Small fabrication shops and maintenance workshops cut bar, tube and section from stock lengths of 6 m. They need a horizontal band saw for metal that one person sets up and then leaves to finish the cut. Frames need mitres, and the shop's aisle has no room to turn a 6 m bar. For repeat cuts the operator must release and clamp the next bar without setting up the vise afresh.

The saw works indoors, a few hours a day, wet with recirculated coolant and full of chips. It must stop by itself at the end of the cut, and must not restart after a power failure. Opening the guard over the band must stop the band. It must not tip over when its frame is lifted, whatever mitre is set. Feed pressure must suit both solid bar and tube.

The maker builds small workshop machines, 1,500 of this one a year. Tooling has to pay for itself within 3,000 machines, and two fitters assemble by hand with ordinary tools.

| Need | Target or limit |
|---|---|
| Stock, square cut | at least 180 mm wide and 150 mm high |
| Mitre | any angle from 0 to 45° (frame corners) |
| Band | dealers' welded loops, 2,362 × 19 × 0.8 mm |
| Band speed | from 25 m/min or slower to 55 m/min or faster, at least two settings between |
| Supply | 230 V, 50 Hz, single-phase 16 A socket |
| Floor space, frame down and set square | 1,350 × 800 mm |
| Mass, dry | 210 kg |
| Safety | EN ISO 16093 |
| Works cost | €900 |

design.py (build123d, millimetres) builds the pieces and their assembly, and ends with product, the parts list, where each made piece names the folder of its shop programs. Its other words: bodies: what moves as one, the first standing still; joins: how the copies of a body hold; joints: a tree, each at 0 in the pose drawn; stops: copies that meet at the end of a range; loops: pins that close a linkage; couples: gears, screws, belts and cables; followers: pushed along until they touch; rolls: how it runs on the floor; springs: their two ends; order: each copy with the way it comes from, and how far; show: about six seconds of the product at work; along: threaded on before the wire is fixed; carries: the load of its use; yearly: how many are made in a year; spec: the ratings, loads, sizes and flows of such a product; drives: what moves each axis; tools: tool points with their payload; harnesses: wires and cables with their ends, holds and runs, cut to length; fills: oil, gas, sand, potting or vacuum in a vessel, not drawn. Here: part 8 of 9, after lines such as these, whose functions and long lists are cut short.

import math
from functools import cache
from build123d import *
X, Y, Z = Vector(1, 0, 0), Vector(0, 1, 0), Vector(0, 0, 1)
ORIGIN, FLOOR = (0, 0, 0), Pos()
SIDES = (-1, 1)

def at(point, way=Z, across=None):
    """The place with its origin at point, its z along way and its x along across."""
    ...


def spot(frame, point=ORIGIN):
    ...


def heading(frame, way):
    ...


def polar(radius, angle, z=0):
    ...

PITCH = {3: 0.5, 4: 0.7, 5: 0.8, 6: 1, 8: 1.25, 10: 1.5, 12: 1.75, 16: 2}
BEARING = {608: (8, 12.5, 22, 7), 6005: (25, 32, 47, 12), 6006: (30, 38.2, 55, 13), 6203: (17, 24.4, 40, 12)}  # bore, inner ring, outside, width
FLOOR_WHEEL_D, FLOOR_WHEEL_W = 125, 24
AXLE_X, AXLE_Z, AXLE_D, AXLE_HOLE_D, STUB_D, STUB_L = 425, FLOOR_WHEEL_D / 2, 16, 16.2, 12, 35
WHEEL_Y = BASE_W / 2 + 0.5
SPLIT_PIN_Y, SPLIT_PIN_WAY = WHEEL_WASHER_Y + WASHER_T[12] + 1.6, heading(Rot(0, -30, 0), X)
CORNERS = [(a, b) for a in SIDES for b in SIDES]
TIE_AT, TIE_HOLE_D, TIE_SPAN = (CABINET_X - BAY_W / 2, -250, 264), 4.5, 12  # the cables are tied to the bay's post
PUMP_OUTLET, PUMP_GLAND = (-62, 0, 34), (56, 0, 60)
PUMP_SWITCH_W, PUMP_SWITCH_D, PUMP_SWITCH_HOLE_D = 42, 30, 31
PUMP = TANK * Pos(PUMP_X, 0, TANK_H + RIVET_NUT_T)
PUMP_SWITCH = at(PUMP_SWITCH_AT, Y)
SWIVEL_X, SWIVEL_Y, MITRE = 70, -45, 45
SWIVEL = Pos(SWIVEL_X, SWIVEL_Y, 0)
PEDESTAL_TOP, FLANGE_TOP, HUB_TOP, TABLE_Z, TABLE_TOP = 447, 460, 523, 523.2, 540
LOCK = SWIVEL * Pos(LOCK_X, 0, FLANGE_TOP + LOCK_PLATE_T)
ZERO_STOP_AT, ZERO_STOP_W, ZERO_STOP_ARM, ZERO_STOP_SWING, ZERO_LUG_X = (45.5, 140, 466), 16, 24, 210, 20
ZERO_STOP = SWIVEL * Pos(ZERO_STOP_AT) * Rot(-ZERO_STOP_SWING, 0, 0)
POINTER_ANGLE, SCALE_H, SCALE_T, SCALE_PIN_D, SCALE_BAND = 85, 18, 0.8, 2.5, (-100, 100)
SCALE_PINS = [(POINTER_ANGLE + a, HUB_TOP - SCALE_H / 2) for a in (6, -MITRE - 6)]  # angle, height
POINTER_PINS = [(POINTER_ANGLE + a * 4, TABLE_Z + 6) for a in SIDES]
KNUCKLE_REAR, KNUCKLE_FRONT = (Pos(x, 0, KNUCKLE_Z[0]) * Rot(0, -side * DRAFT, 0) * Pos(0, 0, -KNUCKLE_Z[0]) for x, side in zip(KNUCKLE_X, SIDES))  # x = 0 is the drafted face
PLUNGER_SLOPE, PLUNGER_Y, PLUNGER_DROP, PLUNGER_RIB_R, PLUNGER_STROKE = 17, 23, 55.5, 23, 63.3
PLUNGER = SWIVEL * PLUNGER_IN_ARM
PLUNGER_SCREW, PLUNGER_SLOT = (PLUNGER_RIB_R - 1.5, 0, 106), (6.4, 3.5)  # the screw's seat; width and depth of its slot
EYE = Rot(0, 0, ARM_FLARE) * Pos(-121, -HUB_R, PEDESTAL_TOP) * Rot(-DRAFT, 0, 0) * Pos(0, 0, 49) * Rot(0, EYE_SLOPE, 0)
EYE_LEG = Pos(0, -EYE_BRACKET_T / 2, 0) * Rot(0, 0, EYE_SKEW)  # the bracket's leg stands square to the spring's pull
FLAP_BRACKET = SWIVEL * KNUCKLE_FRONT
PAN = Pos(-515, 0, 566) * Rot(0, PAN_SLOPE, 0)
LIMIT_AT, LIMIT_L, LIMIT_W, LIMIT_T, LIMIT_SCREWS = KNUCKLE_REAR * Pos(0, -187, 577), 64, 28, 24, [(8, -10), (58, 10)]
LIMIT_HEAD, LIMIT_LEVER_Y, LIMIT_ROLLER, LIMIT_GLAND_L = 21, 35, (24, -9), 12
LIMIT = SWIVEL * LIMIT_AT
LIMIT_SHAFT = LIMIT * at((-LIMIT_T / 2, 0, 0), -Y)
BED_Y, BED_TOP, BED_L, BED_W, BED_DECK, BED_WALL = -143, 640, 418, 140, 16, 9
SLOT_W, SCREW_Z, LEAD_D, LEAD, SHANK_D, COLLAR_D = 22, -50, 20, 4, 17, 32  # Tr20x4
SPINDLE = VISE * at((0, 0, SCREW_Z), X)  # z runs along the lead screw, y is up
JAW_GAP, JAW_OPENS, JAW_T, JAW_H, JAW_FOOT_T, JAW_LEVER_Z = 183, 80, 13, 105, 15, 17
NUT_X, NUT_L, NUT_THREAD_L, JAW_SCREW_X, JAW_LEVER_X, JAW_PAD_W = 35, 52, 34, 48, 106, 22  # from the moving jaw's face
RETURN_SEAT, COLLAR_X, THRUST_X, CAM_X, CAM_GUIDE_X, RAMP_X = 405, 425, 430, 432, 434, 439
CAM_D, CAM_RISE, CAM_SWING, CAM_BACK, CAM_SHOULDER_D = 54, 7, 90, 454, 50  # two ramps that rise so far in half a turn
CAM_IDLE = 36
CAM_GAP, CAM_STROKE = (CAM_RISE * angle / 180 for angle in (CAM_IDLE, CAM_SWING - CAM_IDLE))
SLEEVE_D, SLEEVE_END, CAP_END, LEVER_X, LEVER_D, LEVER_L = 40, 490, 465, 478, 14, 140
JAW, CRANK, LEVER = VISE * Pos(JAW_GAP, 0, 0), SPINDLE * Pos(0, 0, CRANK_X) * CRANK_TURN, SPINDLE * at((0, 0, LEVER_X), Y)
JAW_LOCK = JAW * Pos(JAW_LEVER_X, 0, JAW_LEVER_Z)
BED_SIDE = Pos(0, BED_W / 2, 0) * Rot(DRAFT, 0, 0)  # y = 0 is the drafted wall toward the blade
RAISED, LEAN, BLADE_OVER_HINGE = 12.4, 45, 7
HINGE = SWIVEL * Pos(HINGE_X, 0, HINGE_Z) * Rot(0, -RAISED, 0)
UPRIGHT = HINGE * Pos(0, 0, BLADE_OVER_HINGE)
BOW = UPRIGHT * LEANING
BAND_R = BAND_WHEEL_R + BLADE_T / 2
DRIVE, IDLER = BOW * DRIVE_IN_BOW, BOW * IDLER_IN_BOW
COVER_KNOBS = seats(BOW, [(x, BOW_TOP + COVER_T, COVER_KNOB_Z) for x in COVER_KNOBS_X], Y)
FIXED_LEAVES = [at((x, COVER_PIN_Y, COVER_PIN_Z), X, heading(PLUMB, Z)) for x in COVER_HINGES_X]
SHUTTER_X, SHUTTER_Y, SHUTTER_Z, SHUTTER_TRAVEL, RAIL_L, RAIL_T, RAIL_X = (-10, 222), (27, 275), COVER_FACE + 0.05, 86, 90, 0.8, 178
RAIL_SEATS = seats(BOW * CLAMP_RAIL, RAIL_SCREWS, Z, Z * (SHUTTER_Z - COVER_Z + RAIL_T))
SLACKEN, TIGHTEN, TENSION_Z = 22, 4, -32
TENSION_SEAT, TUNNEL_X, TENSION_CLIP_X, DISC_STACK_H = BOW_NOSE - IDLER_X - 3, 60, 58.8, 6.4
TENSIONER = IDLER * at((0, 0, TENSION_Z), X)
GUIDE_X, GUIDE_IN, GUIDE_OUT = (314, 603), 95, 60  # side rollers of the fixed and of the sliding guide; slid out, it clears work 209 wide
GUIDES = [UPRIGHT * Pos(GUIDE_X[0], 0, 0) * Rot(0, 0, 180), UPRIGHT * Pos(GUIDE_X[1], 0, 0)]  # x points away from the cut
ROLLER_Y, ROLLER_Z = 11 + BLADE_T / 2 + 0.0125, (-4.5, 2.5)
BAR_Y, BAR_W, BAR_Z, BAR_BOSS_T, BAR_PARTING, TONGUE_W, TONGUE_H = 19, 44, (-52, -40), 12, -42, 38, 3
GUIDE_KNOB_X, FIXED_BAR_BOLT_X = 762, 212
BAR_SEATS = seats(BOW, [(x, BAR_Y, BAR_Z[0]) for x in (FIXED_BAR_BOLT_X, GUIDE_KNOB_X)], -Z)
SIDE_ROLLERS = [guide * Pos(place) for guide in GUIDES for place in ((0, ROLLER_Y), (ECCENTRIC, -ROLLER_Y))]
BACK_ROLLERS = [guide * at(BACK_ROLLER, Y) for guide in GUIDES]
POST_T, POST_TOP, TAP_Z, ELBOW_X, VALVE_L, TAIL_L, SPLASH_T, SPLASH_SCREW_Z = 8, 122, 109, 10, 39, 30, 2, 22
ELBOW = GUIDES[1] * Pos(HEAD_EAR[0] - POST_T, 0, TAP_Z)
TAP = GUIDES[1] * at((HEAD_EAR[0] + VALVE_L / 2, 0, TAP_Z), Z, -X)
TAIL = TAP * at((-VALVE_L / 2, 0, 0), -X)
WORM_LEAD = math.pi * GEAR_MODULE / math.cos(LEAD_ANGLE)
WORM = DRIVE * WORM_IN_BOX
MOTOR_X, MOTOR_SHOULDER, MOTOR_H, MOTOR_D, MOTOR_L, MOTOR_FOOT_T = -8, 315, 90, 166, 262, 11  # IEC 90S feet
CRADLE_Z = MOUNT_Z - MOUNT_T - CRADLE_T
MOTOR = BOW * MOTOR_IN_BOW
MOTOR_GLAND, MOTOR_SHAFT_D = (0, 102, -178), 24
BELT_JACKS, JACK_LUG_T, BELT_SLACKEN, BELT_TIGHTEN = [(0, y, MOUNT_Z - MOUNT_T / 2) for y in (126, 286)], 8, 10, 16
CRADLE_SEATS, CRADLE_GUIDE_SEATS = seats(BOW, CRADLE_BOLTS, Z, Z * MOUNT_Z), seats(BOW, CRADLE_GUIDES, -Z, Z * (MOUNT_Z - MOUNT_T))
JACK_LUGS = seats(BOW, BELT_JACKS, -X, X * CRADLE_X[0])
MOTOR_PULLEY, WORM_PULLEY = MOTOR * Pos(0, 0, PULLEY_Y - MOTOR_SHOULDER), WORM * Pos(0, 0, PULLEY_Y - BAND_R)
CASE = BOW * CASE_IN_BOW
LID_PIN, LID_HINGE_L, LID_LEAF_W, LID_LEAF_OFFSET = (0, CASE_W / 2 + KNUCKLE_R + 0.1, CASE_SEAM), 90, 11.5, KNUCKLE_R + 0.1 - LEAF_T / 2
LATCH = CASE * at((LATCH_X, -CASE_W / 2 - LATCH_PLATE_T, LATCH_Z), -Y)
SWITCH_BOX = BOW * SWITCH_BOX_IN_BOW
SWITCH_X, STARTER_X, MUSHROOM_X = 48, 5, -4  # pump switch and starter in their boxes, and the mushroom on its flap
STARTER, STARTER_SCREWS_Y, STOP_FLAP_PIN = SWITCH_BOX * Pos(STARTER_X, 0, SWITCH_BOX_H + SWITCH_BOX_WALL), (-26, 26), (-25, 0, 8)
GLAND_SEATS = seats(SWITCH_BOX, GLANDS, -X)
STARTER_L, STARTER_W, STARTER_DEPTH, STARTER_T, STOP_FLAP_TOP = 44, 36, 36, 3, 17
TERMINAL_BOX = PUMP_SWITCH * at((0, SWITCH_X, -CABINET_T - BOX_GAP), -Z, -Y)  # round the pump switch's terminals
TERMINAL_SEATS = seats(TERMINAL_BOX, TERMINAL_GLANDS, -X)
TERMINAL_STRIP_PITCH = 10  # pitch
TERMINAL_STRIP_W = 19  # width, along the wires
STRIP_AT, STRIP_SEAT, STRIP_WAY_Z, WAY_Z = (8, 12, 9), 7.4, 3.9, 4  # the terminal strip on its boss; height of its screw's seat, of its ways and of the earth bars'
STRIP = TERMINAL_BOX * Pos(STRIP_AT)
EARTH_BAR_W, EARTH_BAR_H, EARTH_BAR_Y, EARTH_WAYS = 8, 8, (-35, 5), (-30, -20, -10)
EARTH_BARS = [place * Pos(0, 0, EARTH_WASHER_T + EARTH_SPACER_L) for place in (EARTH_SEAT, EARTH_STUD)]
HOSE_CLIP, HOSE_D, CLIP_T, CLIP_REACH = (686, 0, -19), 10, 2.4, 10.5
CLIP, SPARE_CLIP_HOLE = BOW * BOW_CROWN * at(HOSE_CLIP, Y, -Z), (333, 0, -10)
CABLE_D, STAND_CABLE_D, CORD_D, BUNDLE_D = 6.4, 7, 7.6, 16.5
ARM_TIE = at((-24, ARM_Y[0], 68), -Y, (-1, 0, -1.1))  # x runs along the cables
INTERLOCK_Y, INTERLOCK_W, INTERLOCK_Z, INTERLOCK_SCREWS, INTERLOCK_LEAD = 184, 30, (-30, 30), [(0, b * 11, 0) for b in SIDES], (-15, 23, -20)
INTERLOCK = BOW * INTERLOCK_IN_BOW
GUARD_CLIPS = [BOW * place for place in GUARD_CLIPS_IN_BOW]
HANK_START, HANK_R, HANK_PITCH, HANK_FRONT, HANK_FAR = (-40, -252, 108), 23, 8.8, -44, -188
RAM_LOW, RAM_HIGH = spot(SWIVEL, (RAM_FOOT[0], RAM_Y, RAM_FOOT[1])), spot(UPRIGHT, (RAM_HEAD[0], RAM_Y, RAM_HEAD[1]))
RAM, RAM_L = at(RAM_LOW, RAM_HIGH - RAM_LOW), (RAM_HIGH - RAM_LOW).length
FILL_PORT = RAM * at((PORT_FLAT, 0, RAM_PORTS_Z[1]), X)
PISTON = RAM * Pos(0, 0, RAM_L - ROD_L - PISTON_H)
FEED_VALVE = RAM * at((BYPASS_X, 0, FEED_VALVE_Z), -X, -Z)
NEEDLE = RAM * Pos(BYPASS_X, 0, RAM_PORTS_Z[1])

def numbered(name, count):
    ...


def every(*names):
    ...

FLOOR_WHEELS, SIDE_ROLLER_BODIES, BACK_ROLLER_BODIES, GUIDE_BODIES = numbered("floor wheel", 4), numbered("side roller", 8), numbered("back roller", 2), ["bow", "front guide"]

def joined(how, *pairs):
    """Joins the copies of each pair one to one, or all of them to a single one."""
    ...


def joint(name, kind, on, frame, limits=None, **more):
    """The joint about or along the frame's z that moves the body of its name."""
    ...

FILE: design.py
JOINS = [
    *joined("weld", ("Axle", "Base"), ("Cabinet end", "Base"), ("Cabinet back", "Base"), ("Cabinet end", "Cabinet back"), ("Cabinet end", "Lintel"), ("Cabinet end", "Bearer-1"), ("Cabinet end", "Bearer-2"),
            ("Cabinet end", "Tray"), ("Cabinet back", "Tray"), ("Bearer", "Tray"), ("Tray hinge end", "Tray"), ("Tray vise end", "Tray"), ("Drain pipe", "Tray"), ("Pan hanger", "Drip pan"),
            ("Pan wall", "Drip pan"), ("Shutter rail", "Wheel cover"), ("Weld nut", "Wheel cover"), ("Cover hinge leaf", "Wheel cover"), ("Jack lug", "Motor cradle"), ("Case hinge leaf", "Belt case"), ("Latch tab", "Belt case"),
            ("Lid hinge leaf", "Belt lid"), ("Latch plate", "Belt lid"), ("Flap angle", "Flap bracket")),
    *joined("press", ("Drain hose", "Drain pipe"), ("Zero stop pin", "Pedestal"), ("Crank pin", "Crank"), ("Crank pin", "Lead screw"), ("Tension knob pin", "Tension knob"), ("Tension knob pin", "Tension screw"),
            ("Back roller pin-1", "Fixed head"), ("Back roller pin-2", "Sliding head"), ("Earth stud", "Cabinet back"), ("Terminal box stud", "Cabinet back"), ("Guard key stud", "Shutter"),
            ("Idler bearing outer", "Idler wheel"), ("Output bearing inner", "Output shaft"), ("Worm bearing inner", "Worm"), ("Needle bearing", "Gearbox"),
            ("Lid bearing inner", "Output shaft"), ("Drive wheel", "Output shaft"), ("Fulcrum pin", "Tension slide"), ("Buffer", "Plunger"), ("Dip tube", "Ram gland"), ("Output seal", "Gearbox"), ("Worm seal", "Worm cap"),
            ("Bristles", "Brush stock"), ("Oiler", "Swivel arm"), ("Table pin", "Table"), ("Table pin", "Pedestal"), ("Scale pin", "Swivel arm"), ("Pointer pin", "Table"), ("Cam guide pin", "Cam housing"),
            ("Thrust collar", "Lead screw"), ("Lid dowel", "Gearbox"), ("Nut dowel", "Vise nut")),
    *joined("clamp", ("Nose trim", "Wheel cover"), ("Rear trim", "Wheel cover"), ("Hose clamp", "Drain hose")),
    *joined("crimp", ("Nozzle", "Nozzle elbow"), ("Pipe union", "Bypass pipe"), ("Rivet nut", "Tank")),  # the pipes are gripped by their fittings' olives, and can be undone
    *joined("rests", ("Tank", "Base"), ("Filter basket", "Tank")),
    *joined("tie", ("Twist tie", "Mains plug")),
]

UPRIGHT_AT = 90 - RAISED
LOOSENED = 180  # half a turn frees a clamping screw; its range ends there, though it can be screwed right out
JACKED_BACK = 360 * BELT_SLACKEN / PITCH[8]  # screwed the other way, the jacks tighten the belt
JAW_FREED = {"jaw lock": 90}
ROLLER_SENSE = (1, -1, -1, 1)  # the running blade turns the rollers on its two sides against each other
JOINTS = [
    joint("swivel lock", "screw", "stand", LOCK, (0, 90), pitch=PITCH[10], after={"lock handle": -120}),
    joint("lock handle", "hinge", "swivel lock", LOCK, (-120, 0), holds_by=every("Lock stud", "Lock handle")),  # lifted off its teeth, it can be set at any angle, as can the jaw's
    joint("zero stop", "hinge", "stand", ZERO_STOP * at(ORIGIN, X), (0, ZERO_STOP_SWING)),
    joint("swivel", "hinge", "stand", SWIVEL * Pos(0, 0, FLANGE_TOP), (0, MITRE), after={"lock handle": -120, "swivel lock": 90, "zero stop": ZERO_STOP_SWING}, holds_by=every("Lock plate", "Swivel arm")),
    joint("bow", "hinge", "swivel", HINGE * at(ORIGIN, -Y), (-RAISED, UPRIGHT_AT), after={"quick clamp": CAM_IDLE}, holds_by="load"),  # it rests on the oil under the piston; the free lever falls aside by itself
    joint("plunger", "slide", "swivel", PLUNGER * Pos(0, 0, PLUNGER_SCREW[2]), (0, PLUNGER_STROKE)),
    joint("barrel", "hinge", "swivel", at(RAM_LOW, -Y)),
    joint("rod", "slide", "barrel", PISTON),
    joint("feed needle", "screw", "barrel", NEEDLE, (-1110, 1440), pitch=0.75),  # from shut to fully open
    joint("feed valve", "hinge", "barrel", FEED_VALVE, (-90, 0), holds_by=every("Feed valve body", "Feed valve handle")),
    joint("limit lever", "hinge", "swivel", LIMIT_SHAFT * Pos(0, 0, LIMIT_HEAD), (-45, 0)),
    joint("quick clamp", "hinge", "stand", SPINDLE * Pos(0, 0, CAP_END), (0, CAM_SWING), after=JAW_FREED, holds_by=every("Cam ring", "Cam sleeve")),
    joint("cam ring", "slide", "stand", SPINDLE * Pos(0, 0, CAM_X), (-CAM_STROKE, 0), after=JAW_FREED),
    joint("vise crank", "hinge", "cam ring", SPINDLE * Pos(0, 0, CAM_X), (-JAW_GAP * 360 / LEAD, JAW_OPENS * 360 / LEAD), after=JAW_FREED),

    joint("jaw", "slide", "cam ring", JAW * at(ORIGIN, X), (-JAW_GAP, JAW_OPENS), after=JAW_FREED),
    joint("slot nut", "slide", "jaw", JAW * Pos(JAW_LEVER_X, 0, -BED_DECK), (-JAW_FREED["jaw lock"] * PITCH[10] / 360, 0), comes_out=True),
    joint("jaw lock", "screw", "slot nut", JAW_LOCK, (0, JAW_FREED["jaw lock"]), pitch=PITCH[10]),
    joint("drive wheel", "hinge", "bow", DRIVE * at(ORIGIN, -Z)),
    joint("worm", "hinge", "bow", WORM),
    joint("motor cradle", "slide", "bow", BOW * at((MOTOR_X, BAND_R, CRADLE_Z), X), (-BELT_TIGHTEN, BELT_SLACKEN), holds_by=["Cradle washer-1", "Motor mount-1"],
          after={**dict.fromkeys(numbered("cradle bolt", 2), LOOSENED), **dict.fromkeys(numbered("belt jack", 2), JACKED_BACK)}),
    *[joint(name, "screw", "motor cradle", place, (0, LOOSENED), pitch=PITCH[8]) for name, place in zip(numbered("cradle bolt", 2), CRADLE_SEATS)],
    *[joint(name, "screw", "motor cradle", place, (0, JACKED_BACK), pitch=PITCH[8]) for name, place in zip(numbered("belt jack", 2), JACK_LUGS)],
    joint("rotor", "hinge", "motor cradle", MOTOR),
    joint("belt lid", "hinge", "bow", CASE * at(LID_PIN, -X), (0, 138), after={"latch screw": 8 * LOOSENED}, holds_by=every("Latch screw", "Latch tab")),
    joint("latch screw", "screw", "belt lid", LATCH, (0, 8 * LOOSENED), pitch=PITCH[5]),
    joint("tension knob", "hinge", "bow", TENSIONER * Pos(0, 0, TENSION_SEAT), (-TIGHTEN * 360 / PITCH[12], SLACKEN * 360 / PITCH[12])),
    joint("tension slide", "slide", "bow", TENSIONER, (-SLACKEN, TIGHTEN)),
    joint("idler wheel", "hinge", "tension slide", IDLER * at(ORIGIN, -Z)),
    joint("guide knob", "screw", "bow", BAR_SEATS[1], (0, LOOSENED), pitch=PITCH[10]),
    joint("front guide", "slide", "bow", BOW * at((GUIDE_KNOB_X, BAR_Y, BAR_Z[1]), X), (-GUIDE_IN, GUIDE_OUT), after={"guide knob": LOOSENED}, holds_by=["Bar washer-2", "Sliding bar-1"]),
    *[joint(name, "hinge", GUIDE_BODIES[k // 4], SIDE_ROLLERS[k // 2] * at(Z * ROLLER_Z[k % 2], Z * ROLLER_SENSE[k // 2])) for k, name in enumerate(SIDE_ROLLER_BODIES)],
    *[joint(name, "hinge", on, place * at(ORIGIN, Z * sense)) for name, on, place, sense in zip(BACK_ROLLER_BODIES, GUIDE_BODIES, BACK_ROLLERS, SIDES)],
    joint("coolant tap", "hinge", "front guide", TAP, (0, 90), holds_by=every("Tap body", "Tap handle")),
    *[joint(name, "screw", "bow", place, (0, 6 * LOOSENED), pitch=PITCH[6]) for name, place in zip(numbered("cover knob", 2), COVER_KNOBS)],
    joint("wheel cover", "hinge", "bow", BOW * FIXED_LEAVES[0], (0, 90), holds_by=["Cover knob-1", "Wheel cover-1"],
          after={"bow": UPRIGHT_AT, "shutter": SHUTTER_TRAVEL, **dict.fromkeys(numbered("cover knob", 2), 4 * LOOSENED)}),
    joint("shutter", "slide", "wheel cover", BOW * at((RAIL_X, BAND_R, SHUTTER_Z), X), (0, SHUTTER_TRAVEL), holds_by=every("Clamp rail", "Shutter"),
          after=dict.fromkeys(numbered("rail screw", 2), LOOSENED)),
    *[joint(name, "screw", "wheel cover", place, (0, LOOSENED), pitch=PITCH[4]) for name, place in zip(numbered("rail screw", 2), RAIL_SEATS)],
    joint("stop flap", "hinge", "bow", STARTER * at(STOP_FLAP_PIN, -Y), (0, 100), holds_by=every("Starter", "Stop flap")),
    joint("pump switch", "hinge", "stand", PUMP_SWITCH, (0, 90), holds_by=every("Pump switch", "Pump switch knob")),
    *[joint(name, "hinge", "stand", at((a * AXLE_X, b * (WHEEL_Y + FLOOR_WHEEL_W / 2), AXLE_Z), Y)) for name, (a, b) in zip(FLOOR_WHEELS, CORNERS)],
]


# ======== Product: order of assembly

def put(names, frame=Pos(), way=Z, travel=60, **more):
    """One step: the copies come along way of frame."""
    return {"put": every(*names.split(", ")), "from": list(heading(frame, way).normalized()), "travel": travel, **more}


def stack(names, frame=Pos(), way=Z, travel=60):
    return [put(name, frame, way, travel) for name in names]


def led(names, *moves, frame=Pos()):
    """One step whose way, from its place outward, is these moves."""
    return {"put": every(*names.split(", ")), "path": [list(heading(frame, move)) for move in moves]}


def laid(names, how):
    return {"put": every(*names.split(", ")), "in_place": how}


def rings(name, number):
    return f"{name} inner-{number}, {name} outer-{number}"


def group(name, first, steps, frame=Pos(), way=Z, travel=100, **more):
    """Builds a unit aside, beginning with first, and then fits it."""
    return [{"group": name, "steps": [{"put": every(*first.split(", "))}, *steps]}, put(f"@{name}", frame, way, travel, **more)]


THROUGH_BAY = (Y * -70, X * -100, Z * -30, Y * -600)
STAND_STEPS = [
    {"put": every("Base")},
    put("Axle", way=Y, travel=620),
    *stack(["Cabinet end", "Cabinet back", "Lintel", "Bearer", "Tray", "Tray hinge end, Tray vise end"], travel=350),
    put("Drain pipe", way=-Z),
    led("Earth stud, Terminal box stud", *THROUGH_BAY),
    *[step for side, pair in zip(SIDES, ((1, 3), (2, 4))) for step in stack([f"{name}-{pair[0]}, {name}-{pair[1]}" for name in ("Floor wheel", "Axle washer")], way=Y * side)],
    put("Split pin", way=SPLIT_PIN_WAY, travel=45),
    *[led(name, Z * 75, Y * -700) for name in ("Pallet washer", "Pallet bolt")],
    led("Pallet nut", Z * -50, X * 1000),
    *stack(["Strainer", "Strainer screw"]),
    led("Strainer nut", Z * -60, Y * -500),
]

SWIVEL_STEPS = [
    *stack(["Pedestal seal", "Pedestal"]),
    *[led(name, Z * -60, X * -60, Y * -500) for name in ("Pedestal washer", "Pedestal screw")],
    *stack(["Swivel arm", "Oiler", "Table", "Table screw, Table pin", "Table stud, Jack screw, Grease nipple", "Zero stop"], travel=100),
    put("Zero stop pin", way=X),
    *group("zero bolt", "Zero stop bolt", [put("Zero stop nut", way=X)], way=-X, travel=30),
    *group("mitre stop", "Mitre block", stack(["Mitre stop nut", "Mitre stop bolt"], way=-X)),
    put("Mitre block screw", travel=120),
    put("Scale", way=polar(1, POINTER_ANGLE - MITRE / 2), travel=12),
    put("Pointer", way=polar(1, POINTER_ANGLE)),
    *[put(f"{name}-{k + 1}", way=polar(1, angle), travel=10) for name, pins in (("Scale pin", SCALE_PINS), ("Pointer pin", POINTER_PINS)) for k, (angle, _) in enumerate(pins)],
    put("Lock plate", way=X),
    put("Lock stud, Lock handle"),
    *group("rest", "Rest bolt", [put("Rest nut", way=-Z)]),
    put("Lower ram pin", way=Y),
    *stack(["Limit switch, Limit lever", "Limit switch screw"], LIMIT, -X),
    put("Plunger spring", PLUNGER, -Z, 320),
    *group("plunger", "Plunger", stack(["Buffer", "Lift bolt"], PLUNGER, travel=140), PLUNGER, -Z, 380),
    put("Plunger screw", way=Y),
    *group("drip pan", "Drip pan", [put("Pan wall, Pan hanger", PAN)], way=(-1, 0, 0.2), travel=30),
    put("Hanger bolt", KNUCKLE_REAR, -X, 20),
    *group("splash flap", "Flap bracket", [put("Flap angle", FLAP_BRACKET), put("Splash flap bolt", FLAP_BRACKET, -Z, 130), *stack(["Splash flap", "Splash flap nut"], FLAP_BRACKET, travel=10)], FLAP_BRACKET, X),
    put("Flap bracket bolt", FLAP_BRACKET, X),
    *stack(["Spring bracket", "Spring bracket bolt"], EYE, -Y),
]

VISE_STEPS = [
    *group("vise", "Vise bed", [
        put("Vise nut, Slot nut", way=-Z, travel=110),
        *stack(["Nut dowel", "Moving jaw", "Moving jaw washer", "Moving jaw screw", "Jaw stud, Jaw handle"]),
        put("Nut screw", way=-Z, travel=110),
        *stack(["Fixed jaw", "Fixed jaw screw"], way=-X),
        *stack(["Return spring", "Spring ring"], way=X),
        *group("lead screw", "Lead screw", [put("Thrust collar", way=X, travel=100)], way=X, travel=400, lead=-LEAD, at=list(spot(SPINDLE))),
        *stack(["Thrust washer", "Cam ring", "Cam sleeve", "Cam housing", "Cam housing screw", "Crank", "Crank handle"], way=X, travel=110),
        put("Cam guide pin", way=-Z),
        put("Crank pin", CRANK, Y),
        *stack(["Clamp lever", "Lever grip"]),
        put("Bed strap", way=-Z),
        led("Strap top bolt", X * -13, Z * -200),
        *stack(["Transport bracket", "Transport screw"], BED_SIDE, Y),
    ]),
    *[led(name, Z * 29, X * -32, Z * 250) for name in ("Bed washer", "Bed screw")],
    put("Strap foot bolt", way=X),
    led("Strap nut", X * -20, Y * 200, Z * 350),
]

GEARBOX_STEPS = group("gearbox", "Gearbox", [
    put("Needle bearing", WORM, travel=220),
    *group("output", "Output shaft", [*stack([rings("Output bearing", 1), rings("Output bearing", 2)], BOW, -Z, 90), put("Worm wheel key-1", BOW, -Y), put("Worm wheel key-2", BOW, Y),
                                      *stack(["Worm wheel", rings("Lid bearing", 1), "Output circlip"], BOW, -Z)], BOW, -Z, 130),
    *group("worm", "Worm", stack(["Grease ring", rings("Worm bearing", 1), "Worm spacer", rings("Worm bearing", 2), "Worm circlip"], WORM, travel=140), WORM, travel=220, lead=WORM_LEAD, at=list(spot(WORM))),
    put("Worm shims", WORM, travel=100),  # picked by the end play that is measured with the cap screwed on without them
    *group("worm cap", "Worm cap", [put("Worm seal, Cap seal", WORM, -Z)], WORM),
    put("Worm cap screw", WORM),
    put("Pulley key", WORM, Y),
    put("Neck nipple", BOW, X),
    put("Output seal", BOW),
    *stack(["Lid dowel", "Gearbox gasket", "Gearbox lid", "Gearbox lid screw", "Breather"], BOW, -Z),
    *stack(["Oil plug seal", "Oil plug"], BOW, X, 20),
    put("Drive wheel key-1", BOW, -Y),
    put("Drive wheel key-2", BOW, Y),
], BOW, -Z)


def guide_steps(k):
    frame, n = GUIDES[k], k + 1
    return [
        put(rings("Back roller", n), frame, -Z),
        put(f"Back roller pin-{n}", frame, Y),
        put(f"Roller pin-{n}, Eccentric pin-{n}", frame, -Z),
        put(f"Roller nut-{2 * n - 1}, Roller nut-{2 * n}", frame),
        *stack([rings("Side roller", 4 * k + number) for number in (2, 1, 4, 3)] + [f"Roller circlip-{2 * n - 1}, Roller circlip-{2 * n}"], frame, -Z),
    ]


BOW_STEPS = group("bow", "Bow", [
    *GEARBOX_STEPS,
    *stack(["Gearbox screw", "Drive wheel", "Hub washer", "Hub lock washer", "Hub bolt"], BOW),
    *group("tension slide", "Tension slide", [put("Idler axle", BOW), put("Fulcrum pin", BOW, Y), *stack(["Idler axle bolt, Tracking screw", "Tracking nut"], BOW, -Z)], BOW, -Z),
    *stack(["Gib", "Gib screw"], BOW, -Z),
    *group("idler", "Idler wheel", [put(rings("Idler bearing", 1), BOW, -Z), *stack(["Idler spacer", rings("Idler bearing", 2)], BOW)], BOW),
    *stack(["Idler washer", "Idler bolt"], BOW),
    *group("tension screw", "Tension screw", [put("Disc springs", TENSIONER, -Z, 160), put("Tension knob", TENSIONER), put("Tension knob pin", TENSIONER, X)], TENSIONER, travel=170),
    put("Tension circlip", BOW, -Z),
    laid("Blade", "wound"),  # the endless band is slipped over the slackened wheels
    *stack(["Fixed bar, Sliding bar", "Bar washer", "Fixed bar bolt, Guide knob"], BOW, -Z),
    *group("rear guide", "Fixed head", guide_steps(0), UPRIGHT, travel=20),
    *stack(["Fixed head screw", "Splash plate", "Splash plate screw"], GUIDES[0], -X, 30),
    *group("front guide", "Sliding head", guide_steps(1), UPRIGHT, travel=20),
    put("Tap post", UPRIGHT, travel=150),
    led("Sliding head screw", X * -36, Z * 40, Y * 150, frame=UPRIGHT),
    *group("nozzle", "Nozzle elbow", [put("Nozzle", ELBOW, -Z)], ELBOW, -X),
    put("Nozzle set screw", ELBOW, travel=20),
    *stack(["Tap body, Tap handle", "Hose tail"], ELBOW, X),
    put("Blade guard", UPRIGHT, -Z, 80),
    put("Blade guard screw", UPRIGHT, Y, 12),
    *group("brush", "Brush stock, Bristles", stack(["Brush bar", "Brush screw"], way=Y), way=Y),
    put("Brush bar screw", way=Y),
    *group("wheel cover", "Wheel cover", [put("Weld nut", BOW, -Z), put("Shutter rail", BOW), put("Shutter", BOW, Y, 300), *stack(["Clamp rail", "Rail screw", "Guard key stud", "Guard key", "Guard key nut"], BOW)], BOW),
    *stack([f"Bow hinge leaf-{n}, Cover hinge leaf-{n}" for n in (1, 2)], UPRIGHT, -Z),  # they are welded to the cover before it is coated, and come with it
    put("Hinge leaf screw", way=Y),
    put("Nose trim", BOW, X, 320),
    put("Rear trim, Cover knob", BOW, Y),
    *stack(["Guard switch", "Guard switch screw"], INTERLOCK, -X),
    *[step for n, place in enumerate(GUARD_CLIPS, 1) for step in stack([f"Cable clip-{n}", f"Cable clip screw-{n}"], place)],
    *stack(["Motor mount", "Mount screw"], BOW, -Z),
    *group("cradle", "Motor cradle", [put("Jack lug", BOW, -X)], BOW, -Z),
    *stack(["Glide washer", "Cradle guide screw", "Motor, Motor shaft"], BOW, -Z),
    *[led(f"{name}-{n}, {name}-{n + 1}", Y * 21, X * side * 16, Z * 250, frame=MOTOR) for name in ("Motor washer", "Motor bolt") for n, side in zip((1, 3), SIDES)],
    *stack(["Cradle washer", "Cradle bolt"], BOW),
    *stack(["Belt jack nut", "Belt jack bolt"], BOW, -X),
    *group("belt case", "Belt case", [put("Latch tab", CASE, -Y)], CASE),
    *stack(["Belt case washer", "Belt case bolt", "Motor pulley, Worm pulley"], CASE, travel=70),
    put("Pulley set screw-1", MOTOR_PULLEY, Y, 40),
    put("Pulley set screw-2", WORM_PULLEY, Y, 40),
    laid("Belt", "wound"),  # the endless belt is slipped over the slackened pulleys
    *group("belt lid", "Belt lid", [put("Latch plate", CASE, -Y)], CASE),
    put("Case hinge leaf, Lid hinge leaf", CASE, Y),  # welded to case and lid before they are coated
    put("Latch screw", LATCH),
    put("Switch gasket", SWITCH_BOX),
    *group("switch box", "Switch box", [put("Cable gland", SWITCH_BOX, -X), led("Cable gland nut", X * 20, Z * 60, frame=SWITCH_BOX)], SWITCH_BOX),
    *stack(["Switch box screw", "Earth contact washer-1", "Earth spacer-1", "Earth bar-1", "Earth lock washer-1", "Earth screw"], SWITCH_BOX, travel=70),
    *stack(["Hose clip", "Clip screw"], CLIP),
    *group("ram bracket", "Ram bracket", [put("Upper ram pin", way=Y), put("Ram pin nut", way=-Y)], way=Y),
    put("Ram bracket screw", way=Y),
], way=Y, travel=90)

RAM_STEPS = group("cylinder", "Barrel", [
    *group("piston", "Piston", [*stack(["Relief ball", "Relief spring", "Relief screw", "Piston rod"], RAM), *stack(["Piston seal", "Check ball", "Piston washer", "Piston nut"], RAM, -Z)], RAM, travel=180),
    *group("gland", "Ram gland", [put("Rod seal", RAM), *stack(["Dip tube", "Lock ring", "Gland seal"], RAM, -Z, 80), *stack(["Fill plug seal", "Fill plug"], FILL_PORT)], RAM, travel=130),
    put("Rod eye", RAM),
    *stack(["Seal ring", "Ram foot"], RAM, -Z),
    *group("bypass", "Needle valve, Needle", [*stack(["Feed valve body, Feed valve handle", "Pipe union-1", "Bypass pipe"], RAM, -Z), put("Pipe union-2", RAM, X)], RAM, -X),
], way=Y)

ORDER = [
    *STAND_STEPS,
    *SWIVEL_STEPS,
    *VISE_STEPS,
    put("Hinge shaft", way=Y, travel=320),
    put("Hinge spacer-2", way=Y, travel=90),
    *BOW_STEPS,
    *stack(["Hinge washer-2", "Hinge nut-2"], way=Y),
    put("Hinge spacer-1", way=-Y, travel=90),
    *stack(["Pivot arm", "Hinge washer-1", "Hinge nut-1", "Spring bolt nut", "Spring bolt"], way=-Y, travel=90),
    *stack(["Arm pad", "Arm bolt"], BOW),
    *RAM_STEPS,
    put("Ram foot circlip, Ram circlip", way=Y),
    *group("eye bolt", "Eye bolt", [put("Eye bolt nut-1", EYE * EYE_LEG, X)], EYE * EYE_LEG, -X, 50),
    led("Eye bolt nut-2", X * 41, Y * -90, Z * 60, Y * -200, frame=EYE * EYE_LEG),
    put("Balance spring"),
    *stack(["Pump switch, Pump switch knob", "Pump switch screw"], way=Y),
    {"group": "terminal box", "steps": [{"put": every("Terminal box")}, put("Terminal gland", TERMINAL_BOX, -X), led("Terminal gland nut", X * 20, Z * 60, frame=TERMINAL_BOX),
                                        *stack(["Terminal strip housing, Terminal strip tubes, Terminal strip screws", "Strip screw"], TERMINAL_BOX)]},
    *[led(name, *THROUGH_BAY) for name in ("Terminal gasket", "@terminal box", "Pump switch nut", "Terminal box nut", "Earth contact washer-2", "Earth spacer-2", "Earth bar-2", "Earth lock washer-2", "Earth nut")],
    {"group": "tank", "steps": [{"put": every("Tank")}, *stack(["Rivet nut", "Pump, Filter basket", "Pump screw, Tank screw"], travel=180)]},
    led("@tank", X * 30, Y * -450),
    *group("drain hose", "Drain hose", [put("Hose clamp")], way=-Z, travel=25),  # it is bent into the basket first
    *group("cord", "Mains plug", [laid("Twist tie", "tied")], UPRIGHT, -X),
    *group("starter", "Switch lid", [*stack(["Starter, Stop flap, Stop mushroom", "Starter screw"], SWITCH_BOX), put("Starter nut", SWITCH_BOX, -Z)], SWITCH_BOX),
    put("Switch lid screw", SWITCH_BOX),
    *[led(name, *THROUGH_BAY) for name in ("Terminal lid", "Terminal lid screw")],
]


# ======== Product: cables and coolant hose

def end(copy, by, frame, point, out, row=None, pitch=7):
    return {"on": copy, "by": by, "at": list(spot(frame, point)), "out": list(heading(frame, out)), **({"row": list(heading(frame, row)), "pitch": pitch} if row else {})}


def starter_terminals(y, z):
    """They look away from where their cores come, so that each core has a loop on which the lid is laid aside."""
    return end("Starter-1", "screw", SWITCH_BOX, (STARTER_X + STARTER_L / 2, y, z), X, -Y)


def earth_way(bar, way):
    return end(f"Earth bar-{bar}", "screw", EARTH_BARS[bar - 1], (-EARTH_BAR_W / 2, EARTH_WAYS[way], WAY_Z), -X)


def strip_ways(side):
    return end("Terminal strip housing-1", "screw", STRIP, (0, side * TERMINAL_STRIP_W / 2, STRIP_WAY_Z), Y * side, -X, TERMINAL_STRIP_PITCH)


def switch_terminals(angle, z, row=None):
    return end("Pump switch-1", "screw", TERMINAL_BOX, polar(PUMP_SWITCH_D / 2, angle, z) + X * SWITCH_X, polar(1, angle), row)


def hold(frame, point, along, **how):
    return {**how, "at": list(spot(frame, point)), "along": list(heading(frame, along).normalized())}


def clipped(copy, frame, bundle):
    return hold(frame, (bundle / 2 + CLIP_REACH, 0, (bundle + CLIP_T) / 2), Y, by=copy)


def via(frame, *points):
    return [list(spot(frame, point)) for point in points]


COLOURS = {"L": "brown", "N": "blue", "G": "grey", "S": "black", "P": "green-yellow"}
LINES = {"mains": ("L N PE", 1.5, 7, CORD_D), "motor": ("L1 N1 PE", 1, 6.7, CABLE_D), "pump": ("L2 N2 PE", 0.75, 0.3, CABLE_D),  # nets, mm2, amps, diameter
         "guard": ("START GUARD", 0.75, 0.1, CABLE_D), "stand": ("GUARD STOP L1 N1 PE", 0.75, 0.3, STAND_CABLE_D), "limit": ("GUARD STOP PE", 0.75, 0.1, CABLE_D)}
# The cables' stripped ends, in the switch box on the bow and in the terminal box in the stand: line, body, gland and its seat
JACKETS = {f"{line} in {body}": (line, body, f"{gland}-{k}", seat) for body, gland, lines, places in (("bow", "Cable gland", ("mains", "motor", "stand", "guard"), GLAND_SEATS),
                                                                                            ("stand", "Terminal gland", ("pump", "stand", "limit"), TERMINAL_SEATS))
           for k, (line, seat) in enumerate(zip(lines, places), 1)}
# Their cores, by terminal: jacket, nets, place, free length and way. The earth core of a cord is its longest
TAILS = {
    "starter input": ("mains in bow", "L N", starter_terminals(10.5, 44), 118, via(SWITCH_BOX, (-24, 23, 38), (15, 25, 40), (42, 23, 43))),
    "mains earth": ("mains in bow", "PE", earth_way(1, 2), 135, via(SWITCH_BOX, (-24, 25, 28), (8, 27, 25), (14, 27, 15), (2, 27, 6), (-18, 18, 7))),
    "starter output": ("motor in bow", "L1 N1", starter_terminals(-10.5, 37), 118, via(SWITCH_BOX, (-24, -23, 37), (15, -25, 38), (42, -23, 38))),
    "motor earth": ("motor in bow", "PE", earth_way(1, 1), 54, via(SWITCH_BOX, (-30, -6, 22))),
    "starter output and coil": ("stand in bow", "GUARD STOP L1 N1", starter_terminals(-3.5, 33), 118, via(SWITCH_BOX, (-24, -9, 16.5), (-4, -8, 16.5), (28, -5, 14), (44, -4, 22))),
    "stand earth": ("stand in bow", "PE", earth_way(1, 0), 40, []),
    "starter loop": ("guard in bow", "START GUARD", starter_terminals(10.5, 29), 112, via(SWITCH_BOX, (-24, 8, 16.5), (-4, 6, 16.5), (28, 9, 13), (42, 10, 20))),
    "pump switch output": ("pump in stand", "L2 N2", switch_terminals(225, 26.5, Z), 110, via(TERMINAL_BOX, (10, -28, 26))),
    "pump earth": ("pump in stand", "PE", earth_way(2, 0), 130, via(TERMINAL_BOX, (-30, -42, 26), (-14, -43, 15), (-30, -38, 6), (-42, -22, 5))),
    "strip input": ("stand in stand", "GUARD STOP", strip_ways(-1), 90, via(TERMINAL_BOX, (-20, -10, 20), (0, -15, 15))),
    "pump switch input": ("stand in stand", "L1 N1", switch_terminals(135, 26.5, Z), 112, via(TERMINAL_BOX, (-20, 10, 32), (20, 20, 33))),
    "cabinet earth": ("stand in stand", "PE", earth_way(2, 1), 46, []),
    "strip output": ("limit in stand", "GUARD STOP", strip_ways(1), 90, via(TERMINAL_BOX, (-20, 35, 20), (0, 38, 15))),
    "limit earth": ("limit in stand", "PE", earth_way(2, 2), 50, []),
}


def wire(net, start, finish, line):
    _, section, amps, _ = LINES[line]
    return [net, start, finish, f"{section} mm2 {COLOURS[net[0]]}", amps * (net != "PE")]


def cable(line, start, finish):
    nets, section, amps, diameter = LINES[line]
    cores = [[net, str(pin), str(pin), COLOURS[net[0]], amps * (net != "PE")] for pin, net in enumerate(nets.split(), 1)]
    return {"kind": f"{len(cores)}x{section} cable", "d": diameter, "from": start, "to": finish, "cores": cores}


def harness(name, ends, runs, cables=(), holds=(), wires=()):
    """Adds the glands, cores and terminals of those stripped ends at which its cables end."""
    holds, wires = dict(holds), list(wires)
    for jacket in [lead[side] for lead in cables for side in ("from", "to") if lead[side] in JACKETS]:
        line, body, gland, seat = JACKETS[jacket]
        ends[jacket], holds[gland] = hold(seat, Z * -11, Z, by="strip", body=body), hold(seat, Z * 15, Z, by=gland)
        runs.append([jacket, 26, gland])
        for terminal, (source, nets, place, length, way) in TAILS.items():
            if source == jacket:
                ends[terminal] = place
                runs.append([jacket, length, *way, terminal])
                wires += [wire(net, f"{terminal}.{pin}", f"{jacket}.{LINES[line][0].split().index(net) + 1}", line) for pin, net in enumerate(nets.split(), 1)]
    return {"name": name, "after": "@cord", "ends": ends, "holds": holds, "runs": runs, "wires": wires, "cables": list(cables)}


# Supply: 230 V 50 Hz, 7 A, from the plug through the mains cord to the starter, which switches both poles.
# Its earth core ends on the bar on the bow; from there the other cables earth the motor and the bar on the cabinet, and from that the limit switch and the pump.
# Saw motor, 1.1 kW: from the starter's output through the motor cable.
# Coolant pump, 60 W: from the starter's output through the cable to the stand, the rotary switch on the cabinet and the pump's own lead.
# Coil loop, 0.1 A: from the starter's buttons and holding contact (START) through the guard switch (GUARD), the terminal strip and the end-of-cut switch (STOP) to the coil.
# With either switch open the coil drops, and the start button does nothing. Stop button and mushroom flap are part of the starter.
HARNESSES = [
    harness("Main",
            ends={"plug": end("Mains plug-1", "lead", UPRIGHT, HANK_START, X),  # the cord runs on unbroken through the hank
                  "motor": end("Motor-1", "lead", MOTOR, MOTOR_GLAND, -Z),
                  "limit": end("Limit switch-1", "lead", LIMIT, (-LIMIT_T / 2, LIMIT_L + LIMIT_GLAND_L, 0), Y),
                  "outlet": end("Pump-1", "fitting", PUMP, PUMP_OUTLET, -X),
                  "tap": end("Hose tail-1", "fitting", TAIL, Z * TAIL_L, Z)},
            holds={"clip": clipped("Hose clip-1", CLIP, HOSE_D),
                   "top": hold(BOW, (282, 326, 26), (-1, -0.1, 0.6)),
                   "cord": hold(UPRIGHT, (134, -272, 146), (-1, 0.1, -0.45)),
                   "arm": hold(UPRIGHT * ARM_TIE, Z * (BUNDLE_D / 2 + 2), X, tie="Pivot arm-1"),
                   "post": hold(Pos(TIE_AT), X * (BUNDLE_D / 2 + 2), Y, tie="Cabinet end-1"),
                   "box": hold(FLOOR, (140, 185, 125), (1, 0.5, -0.3))},
            runs=[*[[gland, length, *via(BOW, (330, 325, -14)), "top"] for gland, length in zip(every("Cable gland"), (198, 180, 168))],
                  ["tap", 405, *via(BOW, (790, 115, -80), (815, 190, -72), (795, 260, -58), (748, 303, -40)), "clip", 420, *via(BOW, (550, 316, -35), (410, 321, -32), (340, 324, -12)), "top"],
                  {"via": ["top", 175, *via(BOW, (218, 316, 56)), "cord", 182, *via(UPRIGHT, (56, -262, 110)), "arm"], "cover": "ties"},
                  ["cord", 186, *via(UPRIGHT, (76, -282, 110), (24, -276, 102)), "plug"],
                  {"via": ["arm", 604, [-400, -306, 674], [-404, -330, 615], [-390, -352, 550], [-372, -364, 482], [-350, -362, 402], [-322, -346, 339], [-286, -322, 294], [-262, -290, 271], "post"], "cover": "ties"},
                  ["arm", 606, *via(UPRIGHT, (-70, -256, 40), (-100, -170, 42)), *via(BOW, (-98, 92, -50)), *via(MOTOR, (-100, 10, -215), (-55, 92, -226)), "motor"],
                  ["post", 675, [-270, -286, 271], [-305, -305, 297], [-356, -304, 342], [-398, -296, 410], [-428, -236, 472], [-460, -180, 545], [-456, -140, 596], [-415, -108, 600], [-378, -120, 582], "limit"],
                  ["post", 405, [-236, -160, 264], [-250, -56, 270], [-210, 14, 284], [-150, 4, 291], "outlet"],
                  {"via": ["post", 720, [-222, -182, 258], [-168, -128, 267], [-125, -75, 286], [-92, 0, 312], [-60, 85, 296], [15, 138, 220], "box"], "cover": "ties"},
                  ["box", 195, *via(TERMINAL_SEATS[1], Z * 85), "Terminal gland-2"],
                  ["box", 175, *via(TERMINAL_SEATS[2], Z * 85), "Terminal gland-3"]],
            cables=[cable("mains", "mains in bow", "plug"), cable("motor", "motor in bow", "motor"), cable("stand", "stand in bow", "stand in stand"), cable("limit", "limit in stand", "limit"),
                    {"kind": "clear PU hose 10x8", "d": HOSE_D, "from": "outlet", "to": "tap", "finish": "clear"}]),
    harness("Pump lead",
            ends={"pump": end("Pump-1", "lead", PUMP, PUMP_GLAND, X)},
            runs=[["pump", 1000, [110, -12, 290], [160, -20, 200], [175, -65, 105], [185, -145, 83], [232, -185, 83], [278, -135, 83], [268, 0, 83], [262, 150, 85],
                   *via(TERMINAL_SEATS[0], Z * 75), "Terminal gland-1"]],  # its slack lies beside the tank, so that this comes out of the bay with the pump wired
            cables=[cable("pump", "pump in stand", "pump")]),
    harness("Guard lead",
            ends={"guard": end("Guard switch-1", "lead", INTERLOCK, INTERLOCK_LEAD, Y)},
            holds={name: clipped(name, place, CABLE_D) for name, place in zip(every("Cable clip"), GUARD_CLIPS)},
            runs=[["guard", 59, "Cable clip-1", 218, *via(BOW, (-21, 296, -25), (-14, 310, -29), (2, 314, -31), (50, 312, -31)), "Cable clip-2", 184, *via(BOW, (240, 310, -31), (280, 298, -35)), "Cable clip-3", 90, "Cable gland-4"]],
            cables=[cable("guard", "guard in bow", "guard")]),
]


def sawing(degrees):
    """The drive wheel turns so far, and the guide rollers roll along the blade."""
    return {"drive wheel": degrees, **dict.fromkeys(SIDE_ROLLER_BODIES + BACK_ROLLER_BODIES, round(degrees * 2 * BAND_R / BEARING[608][2]))}


product = {
    "name": "Swivel-bow metal cutting band saw",
    "yearly": 1500,
